**Product:** a plug-in fan module for a 1U network switch, changed from outside while the switch runs.

**Who and why**
- Data-centre technicians replace a failed fan without opening the switch or shutting it down.
- The switch tolerates a missing module for 30 s.

**Volume and cost**
- 100,000 a year; factory cost at most $15.

**Cooling and supply**
- Carry off 120 W at 15 K air rise, against 300 Pa. Air enters at the outside face.
- 12 V ±10%, at most 20 W.
- Five years of continuous running in air of 0 to 45 °C.

**Fixed interfaces**
- Chassis sheet 1.0 mm thick, opening 40.6 mm square. Bay walls of the same opening start 6 mm behind the sheet's front face; beside the opening, the space before them is free.
- Card-edge socket: 24 contacts in two rows, 0.8 mm pitch, for a 1.0 mm card 12 mm wide. The card's tip lies 100.4 mm behind the sheet's front face, its mid-plane 9.5 mm below the bay's axis. It enters by 4 mm and needs 12 N.
- Guides 8 mm wide and 4 mm deep, in the middle of the bay's top and bottom, start 76 mm behind the sheet's front face.
- The fan section alone must bolt to our airflow test duct: 40 mm square face, M3 on a 32 mm square.

**Handling**
- One hand and a small cross-head screwdriver; release must need the tool. No loose parts.
- At most 50 N to push home.
- Survives 100 N on the handle when someone pulls a locked module, and 100 N on the contact edge if it strikes the socket.
- Stands at most 12 mm in front of the sheet.

**Safety and radio noise**
- Any plastic to UL 94 V-0.
- Closes the bay against radio noise: no opening longer than 6 mm in any direction.

The designer's answer:

**What the bay leaves to decide**

The opening fixes a fan about 40 mm square. Removing 120 W at 15 K needs 120 / (1.15 × 1005 × 15) = 6.9 L/s, against 300 Pa. Length is available: 100.4 mm from sheet to card tip. The difficult parts are pressure from a small rotor, and a latch and radio seal in the few millimetres round it.

**1. Two opposed rotors in series**

A rotor of 18.55 mm radius at 20,000 rpm has a tip speed of 39 m/s. The dynamic pressure is ½ × 1.15 × 39² = 875 Pa; I expect a little under half as blocked pressure, 400 Pa. With an estimated free flow of 14 L/s and a straight fan curve, one stage gives about 200 Pa at 6.9 L/s and fails. Two alike give about 400 Pa. These figures need a duct test.

Two rotors turning the same way would feed swirl into the second stage. I turn the second the other way, at about 16,500 rpm, so it recovers that swirl. At that speed its own share is only 400 × 0.825² × (1 − 6.9 / 11.6) = 110 Pa; the other 90 Pa must come from the swirl, which is still to be worked out. The intake rotor has five blades and the exhaust rotor four. Three struts lie between them, a number that shares no factor with either.

**2. Two frames, base to base**

The fan is 40 × 40 × 56 mm: a 30 mm intake frame and a 26 mm exhaust frame. A single frame would need the motor leads threaded through its struts. Two frames let the leads lie in open channels that close when the halves meet.

The bores taper 0.6° for moulding. The blade tips clear them by about 0.37 to 0.55 mm. The struts are as high as the motor boss, 3.2 mm, and run on to it for stiffness. I estimate the rocking resonance at 28,000 rpm when warm. Frames and impellers are PBT-GF30 V0, for stiffness beside a warm motor.

**3. One motor design, used twice**

The $15 aim decides this. Both stages share tube, shaft, yoke, magnet, stator and driver board, so each tool makes 200,000 a year. The motors are single-phase brushless: one bridge and one Hall sensor each, where three phases need a third half-bridge.

- Horizontal shafts at these speeds for five years call for ball bearings rather than sleeves. Each shaft has two 3 × 7 × 3 mm bearings, 11.5 mm between centres. A spring pushes the rotor outward until a clip bears on the far inner ring, which preloads both.
- The yoke wall carries half a pole's flux, about 24 µWb. Over 1.0 × 13.5 mm that is 1.8 T. A 0.8 mm wall would reach 2.2 T and saturate.
- The magnet ends 0.5 mm inside the yoke's rim, so its field reaches the Hall sensor.

**4. A latch that shares a corner with a tie screw**

A screw straight into the chassis would find only two pitches of M3 × 0.5 in a 1.0 mm sheet, and would need a wider flange. Instead, a captive screw turns a steel pawl behind the sheet, on the axis of the upper left tie. The tie's insert fills the rear 5 mm of the bezel; the latch lies in front of it.

A nylon pellet makes the pawl turn with the screw. A ledge stops it after about a quarter turn, and further turning draws it forward. It laps the sheet by 2.0 mm when centred and 1.7 mm with the module's 0.3 mm of side play taken up.

The gap between flange and pocket roof is 0.9 mm, so the 1.0 mm sheet is nipped by 0.1 mm before the roof takes the screw's force. At 0.3 N·m that force is 0.3 / (0.2 × 0.003) = 500 N, or 21 MPa under the 6.4 mm head. Fully undone, the screw leaves the pawl's thread and spins free, so a hard hand breaks no stop.

**5. A bowed handle across the duct**

A folding lever adds a pivot and parts. A fixed, solid bow in the bezel stands 9.9 mm in front of the sheet with its label and leaves 23 mm above its middle for a finger. The bezel is PC-ABS V0, moulded in one piece with duct, flange and pawl pocket.

**6. A radio seal of two thin sheets**

One sheet cannot serve both jobs. The honeycomb wants 0.4 mm for stiffness; fingers of that thickness would be 64 times as stiff as 0.1 mm ones. So a domed 0.4 mm grille and a 0.1 mm finger frame, both stainless 301, are clamped together. The hexagons are 4.3 mm across flats, 5.0 mm across corners, with 0.6 mm webs. With the module centred, sixteen fingers are pressed in by 0.4 mm each; their tips lie 0.2 mm inside the bay's edge, clear of it. With the 0.3 mm of play taken up, the tips on that side stand 0.1 mm outside the sheet's opening and may catch on the way out; they must be bent in by over 0.1 mm more.

**7. A tail that finds the socket**

The carrier's sides taper 11° to lead it into the bay. A tab and a tongue enter the guides before the card reaches the socket. The fan has 0.3 mm of play each way, so the card floats 0.5 mm each way on shoulder screws, and 0.25 mm of lift lets it rock.

The outlet lies inside the switch, yet a technician who pulls the running module could touch the exhaust rotor while it coasts. So the carrier has a guard across its opening: a disc over the hub and a ring over the blades, held by 1.2 mm ribs. The gaps over the blades are at most 4 mm wide, and the blades end 5.2 mm inside the fan. At the lower left, disc and ring give way to the leads. There the card's top lies 3.5 mm below a rib, and a finger that comes down in front of the card meets the floor. This needs a trial with a test finger.

The guard covers about 18% of the 680 mm² round the hub. The air leaves there at 10 m/s, a dynamic pressure of 59 Pa. With a loss factor of 0.3 to 0.4 the guard costs about 20 Pa of the 100 Pa to spare at full speed; grille, bow and the carrier's floor and keys take more, not yet worked out. The duct test, with and without bezel, shield and carrier, must show it.

**Making 100,000 a year**

- Injection moulding: bezel, carrier, frames and impellers. Frames are moulded round the bearing tubes, impellers round the shafts. Blades must not overlap along the axis: 5 × 64° = 320° and 4 × 76° = 304° leave gaps for a straight pull. The guard bars the carrier's core from the front, so a slide from above forms the trough behind it, and the corners behind the ends of the cross rib must be filled for it, which isn't in the model yet.
- Stamping: grille, finger frame and pawl; the yokes are drawn.
- Turning: brass tubes, with both bearing seats cut in one chucking.
- Heading and rolling: shafts and latch screw.
- Etched boards: driver boards and edge card.
- Coiling: preload and drag springs. Die cutting: labels and tapes.
- Bought: bearings, stators, magnets, clips, inserts, ties, card screws, leads, connectors, pellet and putty.

**Order of assembly**

1. Solder each stator and its four leads to a driver board; glue the stator on the tube in its frame. Fit the bearings.
2. Stake the yoke into the impeller, glue the magnet in the yoke, and balance in two planes with putty.
3. Fit spring and rotor, then the clip from the back.
4. Lay the leads in the struts and join the frames.
5. Press the pellet into the latch screw. Put pawl and drag spring into the bezel, pass the latch screw through and flare its tip. Then set the inserts.
6. Screw the card to the carrier. Stack bezel, shield, fan and carrier on their pegs and tighten four M3 × 64 ties.
7. Plug in the leads, tape, label and test.

**Check against the brief**

- 120 W at 15 K against 300 Pa: to be tested. With windings for 12 V the rotors would turn a tenth slower at 10.8 V and give 800 × 0.9² × (1 − 6.9 / 12.6) = 293 Pa, or about 270 Pa with the guard, a miss. So the windings are made to reach full speed at 10.8 V.
- Supply: rated 18 W. At 13.2 V the rotors could run 13.2 / 10.8 = 1.22 times as fast and take 18 × 1.22³ = 33 W, which would miss the 20 W. The driver boards must therefore chop any supply above 10.8 V to a mean of 10.8 V at the windings, which keeps both speeds and the 18 W with the same board in both stages; the circuit is still to be designed and tested.
- Five years at 0 to 45 °C: to be tested, after the bearings' grease life is worked out for 43,800 h at 20,000 rpm. The driver bridge is the hot spot, estimated at 135 °C of 150 °C allowed. Windings for 10.8 V draw 12 / 10.8 = 1.11 times the current of windings for 12 V, so the bridge must have a fifth less resistance to stay there.
- Sheet, bay, socket and guides: met; the body with its side tape is 40.2 mm wide in 40.6 mm, the card 1.0 × 12 mm with its tip at 100.4 mm and its middle 9.5 mm down, the keys 7.2 mm wide in 8 mm.
- Test duct: met, 40 mm face and 32 mm hole square.
- Projection: met, 9.9 mm of 12 mm.
- Tool release, no loose parts: met; a 3.2 mm flare holds the screw in its 2.5 mm slot, and the screw holds the pawl. A one-handed swap within 30 s is to be tested.
- Push home: fingers about 27 N plus socket 12 N, 39 N estimated; to be tested.
- 100 N on the handle: the bow meets it by this estimate. The flange's corner over the pawl pocket, 3.4 mm thick but only 1.9 mm under the screw's head, carries the whole pull too; its bending must be worked out before the pull test. As a straight built-in beam the bow sees 100 × 34.8 / 8 = 435 N·mm in the middle and at its roots. The middle, 6.7 mm high and 3.6 mm thick, takes 435 / (6.7 × 3.6² / 6) = 30 MPa. The roots, at least 9.8 mm high and 3.3 mm thick, take 435 / (9.8 × 3.3² / 6) = 24 MPa. A middle 1 mm thinner would see 58 MPa, about what PC-ABS yields at, and recesses that left strips 1.0 mm thick near the roots would bring 75 MPa there.
- 100 N on the card: to be tested; each card post sees about 15 MPa.
- Openings: met by the cells, 5.2 mm at most on the dome's slope. The gaps at the finger frame's corners come close to 6 mm; they must be worked out with the play taken up, and the end fingers widened if they exceed it.
- V-0: not shown for bezel, carrier, frames and impellers until their grades are listed at the thinnest walls, about 0.65 mm at the edges of the intake rotor's blades; the stators' insulation, nylon parts, labels, tapes, putty and lead insulation must be ordered to it.
- $15: not costed. Shared motor parts, single-phase drive and moulded-in tubes and shafts serve it.

Trade-offs I accept: the flange laps the sheet by only 0.3 mm above and below, so the 0.7 mm side lips do the stopping. A sheet under 0.9 mm would not be clamped; the buyer must be asked for its tolerance.

design.py (build123d, millimetres) builds the pieces and their assembly, and ends with product, the parts list, where each made piece names the folder of its shop programs. Its other words: bodies: what moves as one, the first standing still; joins: how the copies of a body hold; joints: a tree, each at 0 in the pose drawn; holds_by: the pair that keeps a setting, or hand, or load; flexible: thin and springy; stops: copies that meet at the end of a range; couples: gears, screws, belts and cables; springs: their two ends; cables: drawn only; order: each copy with the way it comes from, and how far; show: about six seconds of the product at work; stands: false if it is held, hung or bolted down; mounted: what a wall, door or bench holds; part_of: the larger machine; yearly: how many are made in a year; spec: the ratings, loads, sizes and flows of such a product; turn: leaves its place by turning; tools: tool points with their payload. Part 1 of 2:

FILE: design.py
"""Hot-swap fan module for a 1U switch: bezel with pawl latch, EMI shield, counter-rotating fan, carrier with edge card."""
from math import cos, pi, radians, sin, tan

from build123d import *


AXIS_H = 20.7  # the fan's axis above the floor; y = 0 is the fan's intake face
DRAFT, FULL_DRAFT = 0.6, 1
SLOPE, FULL_SLOPE = tan(radians(DRAFT)), tan(radians(FULL_DRAFT))

# Frames. A stage's z runs outward from the face where the two motor bases meet.
FAN, FAN_R = 40, 4
TIE_PITCH, TIE_HOLE = 32, 3.4  # standard face of a 40 mm fan, M3
INTAKE_L, EXHAUST_L = 30, 26
FAN_L = INTAKE_L + EXHAUST_L
MID_FLANGE, END_FLANGE, WAIST_R = 4, 5, 20.9
NOTCH_TOP, NOTCH_FOOT = 8, 13.3  # way for the leads, below the axis on the left; it leaves the tapes a land on both sides
FLUTE_W, FLUTE_DEEP = 2, 0.8
BORE_R = 18.85
BASE_D, BASE_T, BOSS_D, BOSS_H = 24, 1.5, 12.6, 3.2
STRUTS, STRUT_W = 3, 2  # no factor in common with five blades or four; as high as the boss and run on to it, they keep the motor's resonance above its top speed
LEAD_ANGLE, LEAD_STRUT_W, CHANNEL_W, CHANNEL_H = 210, 6, 4, 1.3
WINDOW_L, WINDOW_W, WINDOW_WALL = 3, 7, 2  # under the lead pads; its walls carry the lead strut on
PEG_D, PEG_H, PEG_AT, PEG_HOLE = 1.8, 1.5, (12.4, 17.2), 1.95  # pegs line up bezel, shield, both frames and carrier
INDEX_D, INDEX_HOLE, INDEX_R, INDEX_ANGLE = 1.2, 1.4, 8, 104  # a pin on the motor base turns the board's pads over their window

# Motor, the same in both stages
BEARING_BORE, BEARING_D, BEARING_W, INNER_RING_D, OUTER_RING_D = 3, 7, 3, 4.3, 4.6  # 683 ZZ
SHAFT_D, SHAFT_Z, SHAFT_TOP = BEARING_BORE - 0.01, 0.8, 24.5  # slides in the inner rings, so that the spring preloads them
KNURL_D, KNURL_Z = 3.2, 20
TUBE_D, TUBE_L, TUBE_BORE, FOOT_D, TUBE_SEAT = 8.6, 17, 6, 10, BEARING_D + 0.02  # room for retaining compound
KEY_D, KEY_W, KEY_Z, LEAD_IN = 9, 1, 1.1, 0.2
BEARING_Z = (2.5, TUBE_L - BEARING_W)
CLIP_D, CLIP_T, GROOVE_D, GROOVE_W = 4.7, 0.5, 2.6, 0.7
CORE_D, CORE_Z, CORE_H, COIL_END = 17, 8, 7, 1.8
CORE_RING_D = 12.6  # the iron round the tube that joins the four poles
SKIRT_D, PIN_D, PIN_R = 11.4, 0.5, 7.4
DRIVER_D, DRIVER_BORE, DRIVER_T = 23.4, 10.4, 0.8
PAD_R, PAD_PITCH, PAD_HOLE = 9, 1.7, 0.8
HUB_Z, HUB_R, HUB_WALL, HUB_BOSS_R = 6, 12.5, 1.4, 3.6
YOKE_D, YOKE_T, YOKE_H, YOKE_R, YOKE_HOLE = 21.6, 1, 13.5, 2, 5.5  # the wall carries half a pole's 24 uWb at 1.8 T
YOKE_TOP = HUB_Z + YOKE_H
YOKE_SHOULDER = YOKE_TOP - YOKE_R - YOKE_T
YOKE_SEAT, YOKE_GRIP = 2.4, 0.08  # the pegs find their holes 0.9 before the seat grips
STAKES, STAKE_R, STAKE_D, STAKE_HOLE, STAKE_HEAD_D, STAKE_HEAD_H = 3, 6.2, 1.5, 1.8, 2.8, 0.7
MAGNET_T, MAGNET_H, MAGNET_GLUE, CORE_GLUE = 1, 10, 0.04, 0.06  # the magnet ends close to the yoke's rim, so that its field reaches the Hall sensor
MAGNET_Z = YOKE_SHOULDER - MAGNET_H  # the magnet stops at the yoke's corner, and leaves a step for putty inside its rim
TRIM_IN, TRIM_OUT, TRIM_DEEP, PUTTY = 4.6, 6.6, 1, 0.6  # groove for putty in the nose; it and the step each correct 0.3 g mm
PRELOAD_D, PRELOAD_WIRE, PRELOAD_L = 4, 0.35, YOKE_TOP - TUBE_L

# Impellers: hand, blades, degrees a blade spans, its rise, top and radius of the nose
INTAKE_ROTOR = dict(hand=1, blades=5, span=64, rise=16, top=28.5, nose=4)
EXHAUST_ROTOR = dict(hand=-1, blades=4, span=76, rise=13, top=25, nose=3)
TIP_R, BLADE_Z, CAMBER, BLADE_EDGE, BLADE_BELLY = 18.55, 7.2, 0.35, 1.2, 0.9

# Grille and finger frame; z runs forward from the fan. Two sheets, as bowed fingers would lock on the dome's punch
SHIELD_T, SHIELD_FLAT, SHIELD_NECK, GRILLE, GRILLE_T = 0.1, 38, 35.4, 39.4, 0.4
ROOT_R, ROOT_BEND, FINGER_RISE, CREST_R, CREST_BEND = 0.9, 79, 3.4, 4, 21  # a bay of 40.6 presses each crest in by 0.4; the tips lie 0.2 inside its edge
FINGER_W, FINGER_PITCH, FINGER_H, FINGER_R, FINGER_ROOT, NECK_H = 8.3, 10.2, 8.8, 2.2, 1.9, 1.2
COMB_W = 3 * FINGER_PITCH + FINGER_W
DOME_TOP_R, DOME_R, DOME_H, DOME_BEND = 11, 17, 1.8, 4
CELL, CELL_PITCH, CELL_REACH, CELL_FIELD = 4.3, 4.9, 18, 36.2

# Bezel; z runs forward from the shield
BODY, BODY_R, BODY_L = 39.5, 2, 14.9
FLANGE_W, FLANGE_H, FLANGE_R, FACE = 42, 41.2, 3, 17.4  # the side lips stop on the host's sheet
DUCT_FRONT, DUCT_REAR = (17.4, 8.7), (17.9, 9)  # half the width, half a straight side
SCOOP_Y, SCOOP_R, SCOOP_DEEP = 11.5, 7.7, 1.6
SLOT_AT, SLOT_W, SLOT_DEEP, SLOT_L = 13, 1.7, 0.6, 13.3
PIP_D, PIP_H = 3, 0.4
INSERT_D, INSERT_L = 4, 5  # the hole for a heat-set M3 insert, with 1.6 of wall round it
BOW_R, BOW_T, BOW_Z = 31.5, 3.3, -7.1  # solid, for 100 N on the handle
PAD_W, PAD_H, PAD_Y, PAD_Z = 13.8, 6.8, -9, 24.7
BOW_ROOT_H, BOW_ROOT_Y = 12.2, -6.7

# Latch, about the upper left tie
LATCH_AT = (-TIE_PITCH / 2, TIE_PITCH / 2)
SEAT_D, SEAT_Z, SEAT_HOLE = 7.4, 15.9, 3.2
SHEET, NIP = 1, 0.1  # the host's sheet; the pawl closes on it by NIP, then the pocket's roof takes the screw's 0.3 N m
POCKET_Z, POCKET_TOP, POCKET_BACK, POCKET_FLOOR = 10.6, BODY_L - SHEET + NIP, 4.3, 7.7
COLLAR_ROOM, WEB_Z, WEB_T, WEB_SLOT = 2.9, 9.7, 0.9, 2.5
LEDGE = 3.45  # stops the pawl both ways
PAWL_T, PAWL_Z, PAWL_R, PAWL_L, PAWL_CORNER, COLLAR_H = 1.5, 11.2, 3.35, 6.3, 0.8, 1.2
RAMP_ANGLE, RAMP_SKEW, RAMP_RUN = 24, 20, 2.5  # the flag's leading corner lies 0.8 back, and rides up behind the sheet
HEEL = 4  # stays within the fan's outline when it points up
PAWL_POSE, PAWL_SWING = 23, 92  # from locked
THREAD, THREAD_PITCH, HEAD_D, HEAD_H, HEAD_RIM = 3, 0.5, 6.4, 2, 0.9
CROSS_L, CROSS_W, CROSS_CORE, CROSS_Z, PIT_D = 4, 0.8, 1.1, 0.6, 1.9  # takes an ISO 4757 H1 bit 2 deep; its wings don't taper
POP = 1.7  # undone, the screw rises out of the pawl's thread and spins free, so no stop takes a hand's torque
THREAD_L, ROLL_D, NECK_D = SEAT_Z - WEB_Z - COLLAR_H - PAWL_T + POP, 2.7, 2.3
PELLET_D, PELLET_HOLE, PELLET_L, PELLET_AT, PELLET_PROUD = 1.1, 1, 0.9, 4, 0.04  # within the pawl's thread over all its travel
DRAG_D, DRAG_WIRE, DRAG_L = 3, 0.2, 3.1
DRAG_Z = WEB_Z - WEB_T - DRAG_L
FLARE_D, FLARE_H, TIP_BORE, TIP_DEEP = 3.2, 0.35, 1.6, 0.9  # the hollow tip is rolled over behind the spring
LATCH_L = SEAT_Z - DRAG_Z + FLARE_H
BLANK_L = LATCH_L + 0.65

# Carrier and card; y runs rearward from the fan, z up from the axis
PLATE_T, SHELL, SHELL_WALL = 3, (20, 7.7), 1.2
GUSSET_TOP, GUSSET_Y, SHELF_Z, SHELF_Y = 12.3, 13.1, -10, 20.2
LIP_Z, LIP_Y, FLOOR_Z, FLOOR_T = -12, 22.6, -14.7, 1.5
TAB = [(PLATE_T, 9, 2.7, 0), (4, 7.2, 2.65, 0), (7.6, 6.9, 2.55, 0), (9, 5.7, 1.5, 0.8)]  # y, width, thickness, lead-in of the outer face
TONGUE = [(PLATE_T, 9, 3.3, 0), (4, 7.2, 3.25, 0), (10.4, 7, 3.1, 0), (10.6, 7, 2.6, 0), (11.8, 6.9, 2.55, 0), (13.3, 5.7, 1.4, 0.9)]
WEDGE = 11  # degrees: the shell's sides lead the module into the bay from 2.2 aside
WAY_TOP = -5.5
GUARD_X, GUARD_W, GUARD_TOP = -6.2, 2.4, -5  # the leads run behind this post, off the rotor; it ends in the rib above them
RIB_W, RING_R, DISC_R = 1.2, 15, 10.6  # finger guard: a ring over the blades and a disc over the hub leave gaps of 4 at most
POST_D, POST_X, POST_Y, PILOT_D = 5, 10.5, 18, 1.6
CARD_T, SHOULDER_Y, CARD_END = 1, 24.4, 29  # the thickness that a card-edge socket of 0.8 pitch takes
CARD_W, CARD_Y, EDGE_W, CARD_HOLE, CARD_SCREW, CARD_SCREW_L = 28, 9, 12, 3.2, 2, 4.5
STEP_D, FLOAT, LIFT = 3, 0.5, 0.25  # on the screws' shoulders the card floats each way sideways; its lift lets the contact edge rock as far up and down
WAFER_D, WAFER_H = 5.4, 1.3
POLE_PITCH = 1.5  # Pico-SPOX wire-to-board connector; each stage has four poles, counted from the middle
HEADER_W, HEADER_L, HEADER_H, HEADER_Y = 15, 6, 3.7, 10.5
PLUG_W, PLUG_L, PLUG_H, PLUG_IN, PLUG_GRIP = 12, 5, 2.5, 3, 0.04
TIE_L, TIE_HEAD_D, TIE_HEAD_H = 64, 5.6, 2.4  # a nylon patch locks the ties in the inserts; they take 0.15 N m over its running torque, as they clamp plastic
LEAD_D = 0.9  # AWG 26, thin wall

# Labels and tapes: length, width, corner radius, thickness
TOP_LABEL, SIDE_LABEL, GRIP_LABEL = (38, 12, 0.5, 0.1), (32, 6.6, 1.5, 0.1), (12.8, 5.8, 0.8, 0.1)
MID_TAPE, REAR_TAPE = (13.4, 13.4, 0.5, 0.2), (5, 12, 0.5, 0.2)
TOP_LABEL_Y, SIDE_LABEL_AT, MID_TAPE_AT, REAR_TAPE_AT = 28.3, (21, 1), (INTAKE_L, -9.1), (FAN_L - END_FLANGE / 2, -11)  # y, z from the axis

TIES = [(x * TIE_PITCH / 2, y * TIE_PITCH / 2) for x in (-1, 1) for y in (-1, 1)]
PEGS = [(side * PEG_AT[0], side * PEG_AT[1]) for side in (1, -1)]
INDEX_AT = Vector(INDEX_R, 0).rotate(Axis.Z, INDEX_ANGLE)
POSTS = [(-POST_X, POST_Y), (POST_X, POST_Y)]
ON_FLOOR = (Align.CENTER, Align.CENTER, Align.MIN)


def octagon(half, side):
    return [(half, side), (side, half), (-side, half), (-half, side), (-half, -side), (-side, -half), (side, -half), (half, -side)]


def ring(outer, inner, height):
    with BuildPart() as part:
        with BuildSketch():
            Circle(outer / 2)
            Circle(inner / 2, mode=Mode.SUBTRACT)
        extrude(amount=height)
    return part.part


def turned(profile):
    """A solid of revolution about z, from (r, z) corners."""
    with BuildPart() as part:
        with BuildSketch(Plane.XZ):
            Polygon(*profile, align=None)
        revolve(axis=Axis.Z)
    return part.part


# ---------------------------------------------------------------- fan
def frame_body(length, hand):
    """Two square flanges and the round waist between them; hand is 1 for the intake, -1 for the exhaust."""
    lean, waist_top = 8 * FULL_SLOPE, length - END_FLANGE
    with BuildPart() as body:
        with BuildSketch():
            RectangleRounded(FAN, FAN, FAN_R)
        extrude(amount=length)
        add(turned([(WAIST_R, MID_FLANGE), (WAIST_R + 8, MID_FLANGE - lean), (WAIST_R + 8, waist_top + lean), (WAIST_R, waist_top)]), mode=Mode.SUBTRACT)
        with BuildSketch():  # notch for the leads
            Polygon((-FAN / 2 - 1, -hand * NOTCH_TOP), (-FAN / 2 - 1, -hand * (NOTCH_FOOT + 0.1)), (-15, -hand * NOTCH_FOOT), (-15, -hand * NOTCH_TOP), align=None)
            Circle(WAIST_R, mode=Mode.SUBTRACT)
        extrude(amount=waist_top - 1 if hand > 0 else length, mode=Mode.SUBTRACT)
        if hand > 0:  # flute in the front flange
            with Locations((-FAN / 2, -NOTCH_FOOT - FLUTE_W / 2, waist_top - 1)):
                Box(2 * FLUTE_DEEP, FLUTE_W, END_FLANGE + 1, align=ON_FLOOR, mode=Mode.SUBTRACT)
    return body.part


def lead_channel(hand):
    with BuildPart() as channel:
        with Locations(Rot(Z=hand * LEAD_ANGLE) * Pos(PAD_R, 0)):
            Box(FAN / 2, CHANNEL_W, CHANNEL_H, align=(Align.MIN, Align.CENTER, Align.MIN))
    return channel.part


def fan_frame(length, hand):
    lead = Rot(Z=hand * LEAD_ANGLE)
    with BuildPart() as frame:
        add(frame_body(length, hand))
        Cone(BORE_R, BORE_R + length * SLOPE, length, align=ON_FLOOR, mode=Mode.SUBTRACT)
        Cylinder(BASE_D / 2, BASE_T, align=ON_FLOOR)
        with BuildSketch(Plane(lead)):
            Rectangle(BORE_R, WINDOW_W + 2 * WINDOW_WALL, align=(Align.MIN, Align.CENTER))
            Circle(HUB_R, mode=Mode.INTERSECT)
            Circle(BOSS_D / 2)
            with PolarLocations(0, STRUTS):
                Rectangle(BORE_R + 0.5, STRUT_W, align=(Align.MIN, Align.CENTER))
            Rectangle(BORE_R + 0.3, LEAD_STRUT_W, align=(Align.MIN, Align.CENTER))
        extrude(amount=BOSS_H)
        add(lead_channel(hand), mode=Mode.SUBTRACT)
        with Locations(lead * Pos(PAD_R, 0)):
            Box(WINDOW_L, WINDOW_W, BOSS_H, align=ON_FLOOR, mode=Mode.SUBTRACT)
        with Locations(lead * Pos(INDEX_AT)):
            Cylinder(INDEX_D / 2, BOSS_H + DRIVER_T, align=ON_FLOOR)
        Cylinder(KEY_D / 2, BOSS_H, align=ON_FLOOR, mode=Mode.SUBTRACT)
        add(make_bearing_tube(), mode=Mode.SUBTRACT)
        with Locations(*TIES):
            Cylinder(TIE_HOLE / 2, length, align=ON_FLOOR, mode=Mode.SUBTRACT)
        with Locations((*PEG_AT, -PEG_H)):  # each frame's peg enters the other's hole
            Cylinder(PEG_D / 2, PEG_H, align=ON_FLOOR)
        with Locations((PEG_AT[0], -PEG_AT[1], 0), *[(x, hand * y, length) for x, y in PEGS]):
            Cylinder(PEG_HOLE / 2, 2 * PEG_H + 1, mode=Mode.SUBTRACT)
    return frame.part


def make_intake_frame():
    return fan_frame(INTAKE_L, 1)


def make_exhaust_frame():
    return fan_frame(EXHAUST_L, -1)


def along_blade(rotor, inner, outer, span_of):
    """A loft through radial sections along a blade; span_of(z, thickness) gives each section's bottom and top."""
    with BuildPart() as part:
        for u in (k / 6 for k in range(7)):
            z = BLADE_Z + rotor["rise"] * (u + rotor["hand"] * CAMBER * u * (1 - u))
            low, high = span_of(z, BLADE_EDGE + BLADE_BELLY * sin(pi * u))
            with BuildSketch(Plane.XZ.rotated((0, 0, rotor["hand"] * rotor["span"] * u))):
                Polygon((inner, low), (outer, low), (outer, high), (inner, high), align=None)
        loft()
    return part.part


def under_blade(rotor):
    return along_blade(rotor, HUB_R - 1.3, TIP_R + 2, lambda z, t: (HUB_Z - 2, z))


def impeller_of(rotor, staked):
    """Moulded on its shaft. A short seat centres the yoke, and three heat-staked pegs hold and drive it."""
    top, nose, rise = rotor["top"], rotor["nose"], rotor["rise"]
    hub_r = lambda z: HUB_R - (z - HUB_Z) * FULL_SLOPE
    bore_r, seat = (YOKE_D - YOKE_GRIP) / 2, YOKE_SHOULDER - YOKE_SEAT
    roof, crown = top - HUB_WALL, BLADE_Z + rise + 1
    with BuildPart() as relief:  # under a blade the hub is drafted the other way
        add(under_blade(rotor))
        with Locations((0, 0, HUB_Z - 3)):
            Cone(hub_r(crown) - (crown - HUB_Z + 3) * FULL_SLOPE - 0.03, hub_r(crown) - 0.03, crown - HUB_Z + 3, align=ON_FLOOR, mode=Mode.SUBTRACT)
    blade = along_blade(rotor, HUB_R - 1, TIP_R, lambda z, t: (z - t / 2, z + t / 2))
    with BuildPart() as impeller:
        with BuildSketch(Plane.XZ) as section:
            Polygon((bore_r + 0.22, HUB_Z), (HUB_R, HUB_Z), (hub_r(top), top), (TRIM_OUT, top), (TRIM_OUT, top - TRIM_DEEP), (TRIM_IN, top - TRIM_DEEP), (TRIM_IN, top),
                    (KNURL_D / 2, top), (KNURL_D / 2 - 0.3, SHAFT_TOP), (0, SHAFT_TOP), (0, YOKE_TOP), (HUB_BOSS_R, YOKE_TOP), (HUB_BOSS_R + 0.15, roof - TRIM_DEEP),
                    (TRIM_OUT + 1, roof - TRIM_DEEP), (TRIM_OUT + 1.2, roof), (bore_r - 0.2, roof), (bore_r, YOKE_SHOULDER), (bore_r, seat), (bore_r + 0.08, seat - 0.3), align=None)
            fillet(section.vertices().group_by(Axis.Y)[-1].sort_by(Axis.X)[-1], nose)
            fillet(section.vertices().filter_by(lambda v: abs(v.Y - roof) < 0.01).sort_by(Axis.X)[-1], nose - HUB_WALL)
        revolve(axis=Axis.Z)
        add(make_shaft(), mode=Mode.SUBTRACT)
        head, r, under = (STAKE_HEAD_D if staked else STAKE_D) / 2, STAKE_D / 2, YOKE_TOP - YOKE_T
        tip = under - STAKE_HEAD_H * (STAKE_HEAD_D / 2 / head) ** 2
        with PolarLocations(STAKE_R, STAKES):
            add(turned([(0, tip), (head, tip), (head, under), (r, under), (r, YOKE_TOP), (r + 0.4, YOKE_TOP), (r + 0.55, roof + 0.2), (0, roof + 0.2)]))
        with PolarLocations(0, rotor["blades"]):
            add(relief.part, mode=Mode.SUBTRACT)
            add(blade)
    return impeller.part


def make_intake_impeller(staked=True):
    return impeller_of(INTAKE_ROTOR, staked)


def make_exhaust_impeller(staked=True):
    return impeller_of(EXHAUST_ROTOR, staked)


def make_bearing_tube():
    seat, bore, foot, key, neck = (d / 2 for d in (TUBE_SEAT, TUBE_BORE, FOOT_D, KEY_D, TUBE_D))
    low, high = BEARING_Z[0] + BEARING_W, BEARING_Z[1]
    return turned([(seat, LEAD_IN), (seat + LEAD_IN, 0), (foot, 0), (foot, KEY_Z), (key, KEY_Z), (key, KEY_Z + KEY_W), (foot, KEY_Z + KEY_W), (foot, CORE_Z), (neck, CORE_Z),
                   (neck, TUBE_L - LEAD_IN), (neck - LEAD_IN, TUBE_L), (seat + LEAD_IN, TUBE_L), (seat, TUBE_L - LEAD_IN), (seat, high), (bore, high), (bore, low), (seat, low)])


def shaft_profile(r):
    groove = BEARING_Z[0] - CLIP_T
    return [(0, SHAFT_Z), (r - 0.3, SHAFT_Z), (r, SHAFT_Z + 0.5), (r, groove), (GROOVE_D / 2, groove), (GROOVE_D / 2, groove + GROOVE_W), (r, groove + GROOVE_W),
            (r, KNURL_Z), (KNURL_D / 2, KNURL_Z), (KNURL_D / 2, SHAFT_TOP - 0.4), (KNURL_D / 2 - 0.2, SHAFT_TOP), (0, SHAFT_TOP)]


def make_shaft():
    return turned(shaft_profile(SHAFT_D / 2))


def make_yoke():
    """A drawn cup, bottom on z = 0."""
    with BuildPart() as yoke:
        Cylinder(YOKE_D / 2, YOKE_H, align=ON_FLOOR)
        fillet(yoke.edges().sort_by(Axis.Z)[0], YOKE_R + YOKE_T)
        offset(amount=-YOKE_T, openings=yoke.faces().sort_by(Axis.Z)[-1])
        Hole(YOKE_HOLE / 2)
        with PolarLocations(STAKE_R, STAKES):
            Hole(STAKE_HOLE / 2)
    return yoke.part


def make_magnet():
    outer = YOKE_D - 2 * YOKE_T - MAGNET_GLUE
    return ring(outer, outer - 2 * MAGNET_T, MAGNET_H)

def dab(radius, degrees):
    """Balancing putty, against a wall that takes its centrifugal force. Its amount and angle differ from rotor to rotor"""
    with BuildPart() as putty:
        with BuildSketch(Plane.XZ), Locations((radius, 0)):
            Rectangle(PUTTY, PUTTY, align=(Align.MAX, Align.MIN))
        revolve(axis=Axis.Z, revolution_arc=degrees)
    return putty.part


def make_nose_putty():
    return dab(TRIM_OUT, 24)


def make_rim_putty():
    return dab(YOKE_D / 2 - YOKE_T, 10)

def make_stator():
    """Four wound poles. Its skirt stands on the driver board, and its two pins turn it so that a slot lies over the Hall sensor."""
    board_top = BOSS_H + DRIVER_T
    with BuildPart() as stator:
        with BuildSketch(Plane.XY.offset(CORE_Z)):
            Circle(CORE_D / 2)
            Circle(CORE_D / 2 - 0.8, mode=Mode.SUBTRACT)
            for angle in (0, 90):
                Rectangle(CORE_D, 1.5, rotation=angle, mode=Mode.SUBTRACT)
            Circle(CORE_RING_D / 2)
        extrude(amount=CORE_H)
        with Locations((0, 0, CORE_Z + CORE_H / 2)), PolarLocations(6.6, 4, start_angle=45):
            Box(2.4, 5, CORE_H + 2 * COIL_END)
        with Locations((0, 0, board_top)):
            add(ring(SKIRT_D, DRIVER_BORE, CORE_Z - board_top))
        with Locations((0, 0, CORE_Z - COIL_END)), PolarLocations(PIN_R - 0.8, 2, start_angle=90):  # lugs for the pins
            Box(2.8, 1.4, 1.2, align=ON_FLOOR)
        with Locations((0, 0, BOSS_H - 0.8)), Locations(*COIL_PADS):
            Cylinder(PIN_D / 2, CORE_Z - BOSS_H - 0.5, align=ON_FLOOR)
        Hole((TUBE_D + CORE_GLUE) / 2)
    return stator.part


LEAD_PADS = [(PAD_R, (k - 1.5) * PAD_PITCH) for k in range(4)]  # 12 V, ground, PWM, tachometer
COIL_PADS = [(0, PIN_R), (0, -PIN_R)]


def make_driver_board():
    with BuildPart() as board:
        add(ring(DRIVER_D, DRIVER_BORE, DRIVER_T))
        with Locations(*LEAD_PADS, *COIL_PADS):
            Hole(PAD_HOLE / 2)
        with Locations(INDEX_AT):
            Hole(INDEX_HOLE / 2)
    return board.part


def both_ends(half):
    return half + [(r, BEARING_W - z) for r, z in reversed(half)]


def make_inner_ring():
    r = INNER_RING_D / 2
    return turned(both_ends([(r, 0.5), (r - 0.2, 0.5), (r - 0.2, 0), (BEARING_BORE / 2, 0)]))


def make_outer_ring():
    # its shields reach into the steps of the inner ring; balls and cage are left out
    r, lip = OUTER_RING_D / 2, INNER_RING_D / 2 - 0.15
    return turned(both_ends([(r, 0.45), (lip, 0.45), (lip, 0.15), (r + 0.3, 0.15), (r + 0.3, 0), (BEARING_D / 2, 0)]))


def make_retaining_ring():
    with BuildPart() as clip:
        add(ring(CLIP_D, GROOVE_D, CLIP_T))
        Box(CLIP_D, 0.3, 1, align=(Align.MIN, Align.CENTER, Align.CENTER), mode=Mode.SUBTRACT)
    return clip.part


def make_preload_spring():
    """Lifts the rotor until the clip bears on the far bearing."""
    return ring(PRELOAD_D, PRELOAD_D - 2 * PRELOAD_WIRE, PRELOAD_L)


# ---------------------------------------------------------------- shield
def honeycomb():
    spots = [(i * CELL_PITCH * cos(pi / 6), (j + i % 2 / 2) * CELL_PITCH) for i in range(-4, 5) for j in range(-4, 5)]
    with BuildSketch() as cells:
        with Locations(*[p for p in spots if Vector(p).length < CELL_REACH]):
            RegularPolygon(CELL / 2, 6, major_radius=False)
        Rectangle(CELL_FIELD, CELL_FIELD, mode=Mode.INTERSECT)
    return cells.sketch


def dome(t):
    """The room under the raised middle of the grille, grown by t."""
    out = t * DOME_H / (DOME_R - DOME_TOP_R) / 2
    with BuildPart() as room:
        with BuildSketch(Plane.XZ) as section:
            Polygon((0, -1), (DOME_R + 1, -1), (DOME_R + 1, t), (DOME_R + out, t), (DOME_TOP_R + out, DOME_H + t), (0, DOME_H + t), align=None)
            for radius, bend in ((DOME_R, DOME_BEND - t), (DOME_TOP_R, DOME_BEND + t)):
                fillet(section.vertices().sort_by_distance((radius, t))[0], bend)
        revolve(axis=Axis.Z)
    return room.part


def make_grille():
    with BuildPart() as grille:
        with BuildSketch():
            RectangleRounded(GRILLE, GRILLE, FAN_R)
            with Locations(*TIES):
                Circle(TIE_HOLE / 2, mode=Mode.SUBTRACT)
            with Locations(*PEGS):
                Circle(PEG_HOLE / 2, mode=Mode.SUBTRACT)
        extrude(amount=GRILLE_T)
        add(dome(GRILLE_T))
        add(dome(0), mode=Mode.SUBTRACT)
        extrude(honeycomb(), amount=2 * DOME_H, mode=Mode.SUBTRACT)
    return grille.part


def make_finger_frame():
    with BuildPart() as comb:  # four fingers, bowed outward to press on the bay
        with BuildSketch(Plane.XZ):
            with BuildLine():
                root = JernArc((SHIELD_FLAT / 2, SHIELD_T / 2), (1, 0), ROOT_R + SHIELD_T / 2, ROOT_BEND)
                rise = PolarLine(root @ 1, FINGER_RISE, ROOT_BEND)
                crest = JernArc(rise @ 1, rise % 1, CREST_R + SHIELD_T / 2, CREST_BEND)
                PolarLine(crest @ 1, FINGER_H / 2, ROOT_BEND + CREST_BEND)
            trace(line_width=SHIELD_T)
        extrude(amount=FAN / 2, both=True)
        with BuildSketch(Plane.YZ) as outline:
            with Locations((0, FINGER_ROOT)), GridLocations(FINGER_PITCH, 0, 4, 1):
                Rectangle(FINGER_W, FINGER_H - FINGER_ROOT, align=(Align.CENTER, Align.MIN))
            fillet(outline.vertices().group_by(Axis.Y)[-1], FINGER_R)
            Polygon((0, 0), (SHIELD_NECK / 2, 0), (SHIELD_NECK / 2, NECK_H), (COMB_W / 2, FINGER_ROOT), (0, FINGER_ROOT), align=None)
            mirror(about=Plane.YZ)
        extrude(amount=FAN, mode=Mode.INTERSECT)
    with BuildPart() as frame:
        with BuildSketch():
            Polygon(*octagon(SHIELD_FLAT / 2, SHIELD_NECK / 2), align=None)
            Polygon(*octagon(*DUCT_REAR), align=None, mode=Mode.SUBTRACT)
            with Locations(*TIES):
                Circle(TIE_HOLE / 2, mode=Mode.SUBTRACT)
            with Locations(*PEGS):
                Circle(PEG_HOLE / 2, mode=Mode.SUBTRACT)
        extrude(amount=SHIELD_T)
        with PolarLocations(0, 4):
            add(comb.part)
    return frame.part


# ---------------------------------------------------------------- bezel and latch
def handle_taper():
    """The handle's height, which shrinks from its roots to its middle."""
    with BuildPart() as taper:
        for z, y, height in ((BODY_L, BOW_ROOT_Y, BOW_ROOT_H), (PAD_Z, PAD_Y, PAD_H)):
            with BuildSketch(Plane.XY.offset(z)), Locations((0, y)):
                Rectangle(FAN, height)
        loft()
    return taper.part


def bow(radius):
    with BuildPart() as drum:
        with Locations((0, 0, BOW_Z)):
            Cylinder(radius, FAN, rotation=(90, 0, 0))
    return drum.part


def behind_handle():
    with BuildPart() as room:
        with BuildSketch():
            Polygon(*octagon(*DUCT_FRONT), align=None)
        extrude(amount=PAD_Z)
        add(bow(BOW_R - BOW_T), mode=Mode.INTERSECT)
    return room.part


def pawl_pocket():
    """Open to the left, the top and the duct. The pawl's heel and flank stop on the ledge."""
    x, y = LATCH_AT
    with BuildPart() as pocket:
        for back, floor, low, high in ((POCKET_BACK, POCKET_FLOOR, POCKET_Z, POCKET_TOP), (COLLAR_ROOM, COLLAR_ROOM, WEB_Z, PAWL_Z)):
            with BuildSketch(Plane.YZ.offset(x + back)):
                Polygon((y - floor, low), (FAN / 2 + 1, low), (FAN / 2 + 1, high), (y - floor, high), align=None)
            extrude(amount=-back - 6, taper=-DRAFT)
        with BuildSketch(Plane.XY.offset(WEB_Z - WEB_T)), Locations(LATCH_AT):  # slot for the screw's neck
            Circle(WEB_SLOT / 2)
            Polygon((0, WEB_SLOT / 2), (-6, WEB_SLOT / 2 + 0.1), (-6, -WEB_SLOT / 2 - 0.1), (0, -WEB_SLOT / 2), align=None)
        extrude(amount=2 * WEB_T)
        with Locations((x + LEDGE, y)):
            Box(2, 10, FACE, align=(Align.MIN, Align.MAX, Align.MIN), mode=Mode.SUBTRACT)
    return pocket.part


def make_bezel():
    with BuildPart() as handle:
        add(bow(BOW_R))
        add(handle_taper(), mode=Mode.INTERSECT)
        fillet(handle.edges().filter_by(GeomType.ELLIPSE), 0.5)
        with BuildSketch(Plane.XY.offset(PAD_Z)), Locations((0, PAD_Y)):
            RectangleRounded(PAD_W, PAD_H - 0.1, 1)
        extrude(amount=-1.5)
        add(behind_handle(), mode=Mode.SUBTRACT)
    with BuildPart() as bezel:
        with BuildSketch(Plane.XY.offset(BODY_L)):
            RectangleRounded(BODY, BODY, BODY_R)
        extrude(amount=-BODY_L, taper=DRAFT)
        chamfer(bezel.faces().sort_by(Axis.Z)[0].edges(), 0.5)  # clears the fingers' bends
        with BuildSketch(Plane.XY.offset(BODY_L)):
            RectangleRounded(FLANGE_W, FLANGE_H, FLANGE_R)
        extrude(amount=FACE - BODY_L)
        fillet(bezel.faces().sort_by(Axis.Z)[-1].edges(), 0.4)
        fillet(bezel.faces().filter_by(Axis.Z).sort_by(Axis.Z)[1].inner_wires()[0].edges(), 0.3)
        for z, duct in ((0, DUCT_REAR), (BODY_L, DUCT_FRONT), (FACE, DUCT_FRONT)):
            with BuildSketch(Plane.XY.offset(z)):
                Polygon(*octagon(*duct), align=None)
        loft(ruled=True, mode=Mode.SUBTRACT)
        with Locations((0, SCOOP_Y, FACE - SCOOP_DEEP)):  # room for a finger above the handle
            Cone(DUCT_FRONT[0] - SCOOP_Y - 0.3, SCOOP_R, SCOOP_DEEP, align=ON_FLOOR, mode=Mode.SUBTRACT)
        add(handle.part)
        with Locations((TIE_PITCH / 2, -TIE_PITCH / 2, FACE)):  # round pip in the lower right corner
            Cone(PIP_D / 2, PIP_D / 2 - PIP_H, PIP_H, align=ON_FLOOR)
        with Locations(*[(x, y, -SHIELD_T - GRILLE_T - PEG_H) for x, y in PEGS]):
            Cylinder(PEG_D / 2, SHIELD_T + GRILLE_T + PEG_H, align=ON_FLOOR)
        with BuildSketch(Plane.XY.offset(SLOT_L)):  # slots beside the upper right and lower left ties
            with Locations((SLOT_AT, BODY / 2), Location((-BODY / 2, -SLOT_AT), 90)):
                Rectangle(SLOT_W, 2 * SLOT_DEEP)
        extrude(amount=-SLOT_L, taper=-DRAFT, mode=Mode.SUBTRACT)
        for tie in TIES:
            mouth, depth = INSERT_D / 2 + 0.01, WEB_Z - WEB_T if tie == LATCH_AT else SLOT_L
            with Locations(tie):
                Cone(mouth, mouth - depth * SLOPE, depth, align=ON_FLOOR, mode=Mode.SUBTRACT)
        add(pawl_pocket(), mode=Mode.SUBTRACT)
        with Locations((*LATCH_AT, PAWL_Z)):
            Cylinder(SEAT_HOLE / 2, FACE, align=ON_FLOOR, mode=Mode.SUBTRACT)
        with BuildSketch(Plane.XY.offset(SEAT_Z)):  # the head's seat runs out into the duct
            SlotCenterPoint((LATCH_AT[0] + 2, LATCH_AT[1] - 2), LATCH_AT, SEAT_D)
        extrude(amount=FACE - SEAT_Z, mode=Mode.SUBTRACT)
    return bezel.part


def pawl_outline():
    """The flag points to +x, the heel to -x."""
    with BuildSketch() as outline:
        Rectangle(PAWL_L, 2 * PAWL_R, align=(Align.MIN, Align.CENTER))
        fillet(outline.vertices().group_by(Axis.X)[-1], PAWL_CORNER)
        Circle(PAWL_R)
        Polygon((0, 0), Vector(PAWL_R, 0).rotate(Axis.Z, 130), (0.1 - HEEL, 0.8), (-HEEL, 0), align=None)
    return outline.sketch


def make_pawl():
    """Its front face lies on z = 0; the tapped collar points to the rear."""
    with BuildPart() as pawl:
        extrude(pawl_outline(), amount=PAWL_T)
        Cylinder((THREAD + PAWL_T) / 2, PAWL_T + COLLAR_H, align=ON_FLOOR)
        Hole(THREAD / 2)
        with BuildSketch(Plane.YZ.rotated((0, 0, -RAMP_SKEW))):
            Polygon((PAWL_R, 0), (PAWL_R + RAMP_RUN, 0), (PAWL_R + RAMP_RUN, RAMP_RUN * tan(radians(RAMP_ANGLE))), align=None)
        extrude(amount=2 * PAWL_L, both=True, mode=Mode.SUBTRACT)
    return pawl.part


def cross(length, width, core):
    arm = [(length / 2, -width / 2), (length / 2, width / 2), (core, width / 2), (width / 2, core)]
    return [tuple(Vector(p).rotate(Axis.Z, a))[:2] for a in (0, 90, 180, 270) for p in arm]


def headed_screw(d, length, head_d, head_h, rim, recess):
    with BuildPart() as screw:
        with BuildSketch(Plane.XZ):
            with BuildLine():
                Polyline((0, head_h), (0, -length), (d / 2 - 0.3, -length), (d / 2, 0.3 - length), (d / 2, 0), (head_d / 2, 0), (head_d / 2, rim))
                TangentArc((0, head_h), (head_d / 2, rim), tangent=(1, 0))
            make_face()
        revolve(axis=Axis.Z)
        with BuildSketch(Plane.XY.offset(CROSS_Z)):
            Polygon(*cross(recess, CROSS_W * recess / CROSS_L, CROSS_CORE * recess / CROSS_L), align=None)
        extrude(amount=head_h, mode=Mode.SUBTRACT)
    return screw.part


def recess_pit():
    """Room for the bit's point, under the cross."""
    return [(PIT_D / 2, CROSS_Z), (PIT_D / 2 - 0.3, 0), (0, -0.2)]


PELLET = Location((THREAD / 2 + PELLET_PROUD - PELLET_L, 0, -PELLET_AT), (0, 90, 0))


def make_captive_screw(staked=True):
    length = LATCH_L if staked else BLANK_L
    with BuildPart() as screw:
        add(headed_screw(THREAD, length, HEAD_D, HEAD_H, HEAD_RIM, CROSS_L))
        add(turned([(0, CROSS_Z), *recess_pit()]), mode=Mode.SUBTRACT)
        with Locations((0, 0, -THREAD_PITCH)):  # the rolled thread runs out under the head
            add(ring(THREAD, ROLL_D, THREAD_PITCH), mode=Mode.SUBTRACT)
        add(turned([(NECK_D / 2, -BLANK_L), (THREAD, -BLANK_L), (THREAD, -THREAD_L), (THREAD / 2, -THREAD_L), (NECK_D / 2, -THREAD_L - 0.4)]), mode=Mode.SUBTRACT)
        with Locations((0, 0, -length)):
            if staked:
                Cylinder(FLARE_D / 2, FLARE_H, align=ON_FLOOR)
            Cylinder(TIP_BORE / 2, length - LATCH_L + TIP_DEEP, align=ON_FLOOR, mode=Mode.SUBTRACT)
        with Locations(PELLET):
            Cylinder(PELLET_HOLE / 2, PELLET_L, align=ON_FLOOR, mode=Mode.SUBTRACT)
    return screw.part


def make_pellet():
    """Wedges the thread with about 50 N mm, so that the screw drives the pawl from stop to stop. The pawl cuts its thread in it."""
    with BuildPart() as pellet:
        with Locations(PELLET):
            Cylinder(PELLET_D / 2, PELLET_L, align=ON_FLOOR)
        Cylinder(THREAD / 2 + PELLET_PROUD, 2 * THREAD_L, mode=Mode.INTERSECT)
    return pellet.part


def make_drag_spring():
    """Draws the head onto its seat. The 0.3 N mm of friction there keep the loose pawl stowed against the 0.01 of its weight."""
    return ring(DRAG_D, DRAG_D - 2 * DRAG_WIRE, DRAG_L)


def make_insert():
    # as set: its knurl of 4.6 has melted into the wall, and is left out
    return turned([(THREAD / 2, 0), (THREAD / 2, -INSERT_L), (INSERT_D / 2, -INSERT_L), (INSERT_D / 2, 0)])


def make_tie_screw():
    return headed_screw(THREAD, TIE_L, TIE_HEAD_D, TIE_HEAD_H, 1.1, 3)


# ---------------------------------------------------------------- carrier
def trough(inset, floor, start, end):
    """The octagonal shell less inset, cut off at floor; it narrows toward the rear."""
    with BuildPart() as part:
        for y in (start, end):
            less, lean = inset + (y - PLATE_T) * SLOPE, (y - PLATE_T) * tan(radians(WEDGE))
            with BuildSketch(Plane.XZ.offset(-y)):
                Polygon(*octagon(SHELL[0] - less - lean, SHELL[1] - less * tan(pi / 8) + lean), align=None)
                split(bisect_by=Plane.XZ.offset(-floor - (y - PLATE_T) * SLOPE), keep=Keep.BOTTOM)
        loft()
    return part.part


def make_carrier():
    with BuildPart() as shell:
        add(trough(0, FLOOR_Z, PLATE_T, LIP_Y))
        add(trough(SHELL_WALL, FLOOR_Z + FLOOR_T, PLATE_T, SHELF_Y), mode=Mode.SUBTRACT)
        with BuildSketch(Plane.YZ):
            Polygon((PLATE_T, FLOOR_Z - 1), (LIP_Y - 3.5, FLOOR_Z - 1), (LIP_Y, LIP_Z - 1), (LIP_Y, LIP_Z), (SHELF_Y, LIP_Z), (SHELF_Y, SHELF_Z),
                    (GUSSET_Y, SHELF_Z), (PLATE_T + 0.5, GUSSET_TOP), (PLATE_T, GUSSET_TOP), align=None)
        extrude(amount=FAN, both=True, mode=Mode.INTERSECT)
    with BuildPart() as carrier:
        with BuildSketch(Plane.XZ):
            RectangleRounded(FAN, FAN, FAN_R)
            Polygon(*octagon(SHELL[0] - SHELL_WALL, SHELL[1] - SHELL_WALL * tan(pi / 8)), align=None, mode=Mode.SUBTRACT)
            Circle(RING_R + RIB_W / 2)  # finger guard
            Circle(RING_R - RIB_W / 2, mode=Mode.SUBTRACT)
            Circle(DISC_R)
            Rectangle(RIB_W, (FAN - SHELL_WALL) / 2, align=(Align.CENTER, Align.MIN))
            with Locations((0, WAY_TOP)):
                Rectangle(FAN - SHELL_WALL, RIB_W, align=(Align.CENTER, Align.MIN))
            with Locations((0, FLOOR_Z + FLOOR_T / 2)):
                Rectangle(TIE_PITCH - TIE_HOLE, FLOOR_T)
            for side, ((_, width, thick, _), *_) in ((1, TAB), (-1, TONGUE)):
                with Locations((0, side * (FAN - thick) / 2)):
                    Rectangle(width, thick)
            with Locations(*TIES):
                Circle(TIE_HOLE / 2, mode=Mode.SUBTRACT)
            with Locations((-FAN / 2, FLOOR_Z + FLOOR_T)):  # way for the leads
                Rectangle(FAN / 2, WAY_TOP - FLOOR_Z - FLOOR_T, align=Align.MIN, mode=Mode.SUBTRACT)
            with Locations((GUARD_X, FLOOR_Z)):
                Rectangle(GUARD_W, GUARD_TOP - FLOOR_Z, align=(Align.CENTER, Align.MIN))
        extrude(amount=-PLATE_T)
        with BuildSketch(Plane.XZ), Locations(*PEGS):
            Circle(PEG_D / 2)
        extrude(amount=PEG_H)
        add(shell.part)
        for side, rows in ((1, TAB), (-1, TONGUE)):  # keys for the host's bulkhead
            for y, width, thick, lead_in in rows:
                with BuildSketch(Plane.XZ.offset(-y)), Locations((0, side * ((FAN - thick) / 2 - lead_in - (y - PLATE_T) * SLOPE))):
                    Rectangle(width, thick)
            loft(ruled=True)
        with BuildSketch(Plane.XY.offset(SHELF_Z)):
            with Locations(*POSTS):
                Circle(POST_D / 2)
                Rectangle(POST_D, SHELF_Y - POST_Y, align=(Align.CENTER, Align.MIN))
        extrude(amount=FLOOR_Z + FLOOR_T - SHELF_Z - 0.1)
        with Locations(*POSTS):
            Hole(PILOT_D / 2)
    return carrier.part


def make_edge_card():
    # the contact edge is bevelled 20 degrees on both faces, and drawn square
    with BuildPart() as card:
        with BuildSketch() as outline:
            with Locations((0, CARD_Y)):
                Rectangle(CARD_W, SHOULDER_Y - CARD_Y, align=(Align.CENTER, Align.MIN))
                Rectangle(EDGE_W, CARD_END - CARD_Y, align=(Align.CENTER, Align.MIN))
            chamfer(outline.vertices().group_by(Axis.Y)[-1], 0.8)
            fillet(outline.vertices().filter_by(lambda v: v.Y <= SHOULDER_Y), 1)
            with Locations(*POSTS):
                SlotOverall(STEP_D + 2 * FLOAT, CARD_HOLE, mode=Mode.SUBTRACT)
        extrude(amount=CARD_T)
    return card.part


def make_card_screw():
    """Its shoulder bears on the post, at z = 0."""
    with BuildPart() as screw:
        with Locations((0, 0, CARD_T + LIFT)):
            add(headed_screw(CARD_SCREW, CARD_T + LIFT + CARD_SCREW_L, WAFER_D, WAFER_H, 0.5, 2))
        Cylinder(STEP_D / 2, CARD_T + LIFT, align=ON_FLOOR)
    return screw.part

def make_header():
    """Its mouth lies on y = 0 and faces the fan."""
    with BuildPart() as header:
        Box(HEADER_W, HEADER_L, HEADER_H, align=(Align.CENTER, Align.MIN, Align.MIN))
        with Locations((0, 0, HEADER_H / 2)):
            Box(PLUG_W, 2 * PLUG_IN, PLUG_H, mode=Mode.SUBTRACT)
    return header.part

def make_plug():
    with BuildPart() as plug:
        with Locations((0, PLUG_IN - PLUG_L / 2, HEADER_H / 2)):
            Box(PLUG_W + PLUG_GRIP, PLUG_L, PLUG_H)
        with Locations((0, 0, HEADER_H / 2)):
            Box(PLUG_W + POLE_PITCH, PLUG_L - PLUG_IN, HEADER_H - 0.2, align=(Align.CENTER, Align.MAX, Align.CENTER))
    return plug.part


def sticker(length, width, radius, thickness):
    with BuildPart() as part:
        with BuildSketch():
            RectangleRounded(length, width, radius)
        extrude(amount=thickness)
    return part.part


def make_rating_label():
    return sticker(*TOP_LABEL)


def make_serial_label():
    return sticker(*SIDE_LABEL)


def make_airflow_label():
    return sticker(*GRIP_LABEL)


def make_middle_tape():
    return sticker(*MID_TAPE)


def make_rear_tape():
    return sticker(*REAR_TAPE)


# ---------------------------------------------------------------- places
INTAKE = Location((0, INTAKE_L, AXIS_H), (90, 0, 0))
EXHAUST = Location((0, INTAKE_L, AXIS_H), (-90, 0, 0))
MOTORS = [INTAKE * Rot(Z=LEAD_ANGLE), EXHAUST * Rot(Z=-LEAD_ANGLE)]
SHIELD = Location((0, 0, AXIS_H), (90, 0, 0))
BEZEL = SHIELD * Pos(Z=GRILLE_T + SHIELD_T)
LATCH = BEZEL * Pos(*LATCH_AT)
CARRIER = Location((0, FAN_L, AXIS_H))
CARD = CARRIER * Pos(Z=SHELF_Z)
HEADER = CARD * Pos(0, HEADER_Y, CARD_T)


def on_left(y, z):
    return Plane((-FAN / 2, y, AXIS_H + z), x_dir=(0, -1, 0), z_dir=(-1, 0, 0)).location


if __name__ == "__main__":
    tube, shaft, yoke, magnet, stator, driver = make_bearing_tube(), make_shaft(), make_yoke(), make_magnet(), make_stator(), make_driver_board()
    inner, outer, clip, preload = make_inner_ring(), make_outer_ring(), make_retaining_ring(), make_preload_spring()
    nose_putty, rim_putty = make_nose_putty(), make_rim_putty()
    insert, tie, card_screw = make_insert(), make_tie_screw(), make_card_screw()
    assembly = Compound(children=[
        INTAKE * make_intake_frame(),  # Intake frame-1
        EXHAUST * make_exhaust_frame(),  # Exhaust frame-1
        INTAKE * make_intake_impeller(),  # Intake impeller-1
        EXHAUST * make_exhaust_impeller(),  # Exhaust impeller-1
        *[m * tube for m in MOTORS],  # Bearing tube
        *[m * shaft for m in MOTORS],  # Shaft
        *[stage * Location((0, 0, YOKE_TOP), (180, 0, 0)) * yoke for stage in (INTAKE, EXHAUST)],  # Yoke
        *[m * Pos(Z=MAGNET_Z) * magnet for m in MOTORS],  # Magnet
        *[m * Pos(Z=rotor["top"] - TRIM_DEEP) * nose_putty for m, rotor in zip(MOTORS, (INTAKE_ROTOR, EXHAUST_ROTOR))],  # Nose putty
        *[m * Location((0, 0, MAGNET_Z - PUTTY), 180) * rim_putty for m in MOTORS],  # Rim putty
        *[m * stator for m in MOTORS],  # Fan motor stator
        *[m * Pos(Z=BOSS_H) * driver for m in MOTORS],  # Driver board
        *[m * Pos(Z=z) * inner for m in MOTORS for z in BEARING_Z],  # Bearing inner ring
        *[m * Pos(Z=z) * outer for m in MOTORS for z in BEARING_Z],  # Bearing outer ring
        *[m * Pos(Z=BEARING_Z[0] - CLIP_T) * clip for m in MOTORS],  # Retaining ring
        *[m * Pos(Z=TUBE_L) * preload for m in MOTORS],  # Preload spring
        SHIELD * make_grille(),  # Grille-1
        SHIELD * Pos(Z=GRILLE_T) * make_finger_frame(),  # EMI finger frame-1
        BEZEL * make_bezel(),  # Bezel-1
        LATCH * Pos(Z=PAWL_Z + PAWL_T) * Rot(Z=PAWL_POSE) * Rot(Y=180) * make_pawl(),  # Pawl-1
        LATCH * Pos(Z=SEAT_Z) * make_captive_screw(),  # Captive screw-1
        LATCH * Pos(Z=SEAT_Z) * make_pellet(),  # Locking pellet-1
        LATCH * Pos(Z=DRAG_Z) * make_drag_spring(),  # Drag spring-1
        *[BEZEL * Location((*at, 0), (180, 0, 0)) * insert for at in TIES],  # Insert
        CARRIER * make_carrier(),  # Carrier-1
        *[CARRIER * Location((x, PLATE_T, z), (-90, 0, 0)) * tie for x, z in TIES],  # Tie screw
        CARD * make_edge_card(),  # Edge card-1
        *[CARD * Pos(*post) * card_screw for post in POSTS],  # Card screw
        HEADER * make_header(),  # Lead header-1
        HEADER * make_plug(),  # Lead plug-1
        Location((0, TOP_LABEL_Y, AXIS_H + FAN / 2), (0, 0, 90)) * make_rating_label(),  # Rating label-1
        on_left(*SIDE_LABEL_AT) * make_serial_label(),  # Serial label-1
        BEZEL * Pos(0, PAD_Y, PAD_Z) * make_airflow_label(),  # Airflow label-1
        on_left(*MID_TAPE_AT) * make_middle_tape(),  # Middle tape-1
        on_left(*REAR_TAPE_AT) * make_rear_tape(),  # Rear tape-1
    ])


FORE, AFT, UP, LEFT, RIGHT = [0, -1, 0], [0, 1, 0], [0, 0, 1], [-1, 0, 0], [1, 0, 0]
LEADS = [("red", 0, 0), ("black", 0, 2), ("blue", 1, 2), ("yellow", 0, 1), ("orange", 1, 3), ("grey", 1, 4), ("green", 0, 4), ("white", 0, 3)]  # colour, layer, lane
LEAD_PITCH = LEAD_D + 0.05
POLES = [side * (k + 0.5) * POLE_PITCH for side in (-1, 1) for k in range(4)]


def at(place, *point):
    return list((place * Pos(*point)).position)


def lead(n, colour, layer, lane):
    """From its pad on a driver board through the strut, along the lower left corner and through the carrier to the plug."""
    motor, across = MOTORS[n // 4], (n % 4 - 1.5) * LEAD_PITCH
    outward, inward = list(motor.x_axis.direction), list(-motor.z_axis.direction)
    x, z = 0.5 + layer * LEAD_PITCH - FAN / 2, AXIS_H + 0.5 - NOTCH_FOOT + (4 - lane) * LEAD_PITCH
    points = [(at(motor, *LEAD_PADS[n % 4], BOSS_H), inward), (at(motor, PAD_R + 2, across, CHANNEL_H / 2), outward), (at(motor, WAIST_R - 0.3, across, CHANNEL_H / 2), outward),
              ([x, INTAKE_L + 2.5, z], AFT), ([x, FAN_L - 0.5, z], AFT), ([x + 3, FAN_L + 2 - layer, z + 0.5], [1, 0.2, 0.3]),
              ([GUARD_X - GUARD_W / 2, FAN_L + PLATE_T + (1.6 - layer) * LEAD_PITCH, z + 1.5], [1, 0, 0])]
    plug = ["card", at(HEADER, POLES[n], PLUG_IN - PLUG_L, HEADER_H / 2), AFT]
    return {"d": LEAD_D, "finish": f"{colour} plastic", "through": [*(["frame", *point] for point in points), plug]}


def rotor_copies(name, n):
    return [f"{name} impeller-1", *(f"{piece}-{n}" for piece in ("Shaft", "Yoke", "Magnet", "Nose putty", "Rim putty", "Retaining ring", "Preload spring")),
            f"Bearing inner ring-{2 * n - 1}", f"Bearing inner ring-{2 * n}"]


def stage_joins(name, n):
    return [[f"{name} frame-1", f"Bearing tube-{n}", "overmould"], [f"Fan motor stator-{n}", f"Bearing tube-{n}", "glue"],
            [f"Driver board-{n}", f"Fan motor stator-{n}", "solder"], [f"{name} impeller-1", f"Shaft-{n}", "overmould"],
            [f"{name} impeller-1", f"Yoke-{n}", "stake"], [f"Magnet-{n}", f"Yoke-{n}", "glue"], [f"Retaining ring-{n}", f"Shaft-{n}", "snap"],
            [f"Nose putty-{n}", f"{name} impeller-1", "glue"], [f"Rim putty-{n}", f"Yoke-{n}", "glue"],
            *([f"Bearing outer ring-{k}", f"Bearing tube-{n}", "glue"] for k in (2 * n - 1, 2 * n))]


def put(copies, way=None, travel=None):
    return {"put": copies if isinstance(copies, list) else [copies], **({"from": way, "travel": travel} if way else {})}


def stage_steps(name, n, out, back):
    bearing = lambda k: [f"Bearing outer ring-{k}", f"Bearing inner ring-{k}"]
    balance = [put(f"Nose putty-{n}", out, 5), put(f"Rim putty-{n}", back, 8)]  # on a two-plane balancer, to G6.3: 0.05 g mm at 20000 rpm
    return [{"group": f"{name} rotor", "steps": [put(f"Shaft-{n}"), put(f"{name} impeller-1", out, 25), put(f"Yoke-{n}", back, 25), put(f"Magnet-{n}", back, 25),
                                                 *balance, put(f"Preload spring-{n}", back, 25)]},
            {"group": f"{name} stator", "steps": [put(f"Fan motor stator-{n}"), put(f"Driver board-{n}", back, 5)]},
            {"group": f"{name} stage", "steps": [put(f"Bearing tube-{n}"), put(f"{name} frame-1", back, 35), put(f"@{name} stator", out, 35), put(bearing(2 * n), out, 20),
                                                 put(bearing(2 * n - 1), back, 10), put(f"@{name} rotor", out, 35), put(f"Retaining ring-{n}", back, 6)]}]


def made(folder, material, finish, **more):
    return {"folder": folder, "material": material, "finish": finish, **more}


def thread(male, d, pitch, start, end):
    return {"threads": [{"male": male, "d": d, "pitch": pitch, "from": [0, 0, start], "to": [0, 0, end]}]}


PAWL_TRAVEL = [PAWL_Z + PAWL_T - POCKET_TOP, PAWL_Z - COLLAR_H - WEB_Z]
BLACK, FAN_PLASTIC = "#1c1c1e plastic", "PBT-GF30 V0"
product = {
    "name": "Hot-swap switch fan module",
    "yearly": 100000,
    "pieces": {
        "Intake frame": made("intake_frame", FAN_PLASTIC, BLACK),
        "Exhaust frame": made("exhaust_frame", FAN_PLASTIC, BLACK),
        "Intake impeller": made("intake_impeller", FAN_PLASTIC, BLACK, set=True),
        "Exhaust impeller": made("exhaust_impeller", FAN_PLASTIC, BLACK, set=True),
        "Bearing tube": made("bearing_tube", "brass C360", "brass"),
        "Shaft": made("shaft", "stainless steel 420", "steel"),
        "Yoke": made("yoke", "steel DC01", "zinc steel"),
        "Driver board": made("driver_board", "FR4", "green"),
        "Preload spring": made("preload_spring", "stainless steel 304", "steel"),
        "Grille": made("grille", "stainless spring steel 301", "stainless steel"),
        "EMI finger frame": made("finger_frame", "stainless spring steel 301", "stainless steel"),
        "Bezel": made("bezel", "PC-ABS V0", "#6cb6dc plastic"),
        "Pawl": made("pawl", "steel C45", "zinc steel", **thread(False, THREAD, THREAD_PITCH, 0, PAWL_T + COLLAR_H)),
        "Captive screw": made("captive_screw", "cold-heading steel C10C", "blackened steel", set=True, **thread(True, THREAD, THREAD_PITCH, -THREAD_PITCH, -THREAD_L)),
        "Drag spring": made("drag_spring", "stainless steel 304", "steel"),
        "Carrier": made("carrier", "PC-ABS V0", BLACK),
        "Edge card": made("edge_card", "FR4", "dark grey"),
        "Rating label": made("rating_label", "PET", "white plastic"),
        "Serial label": made("serial_label", "PET", "white plastic"),
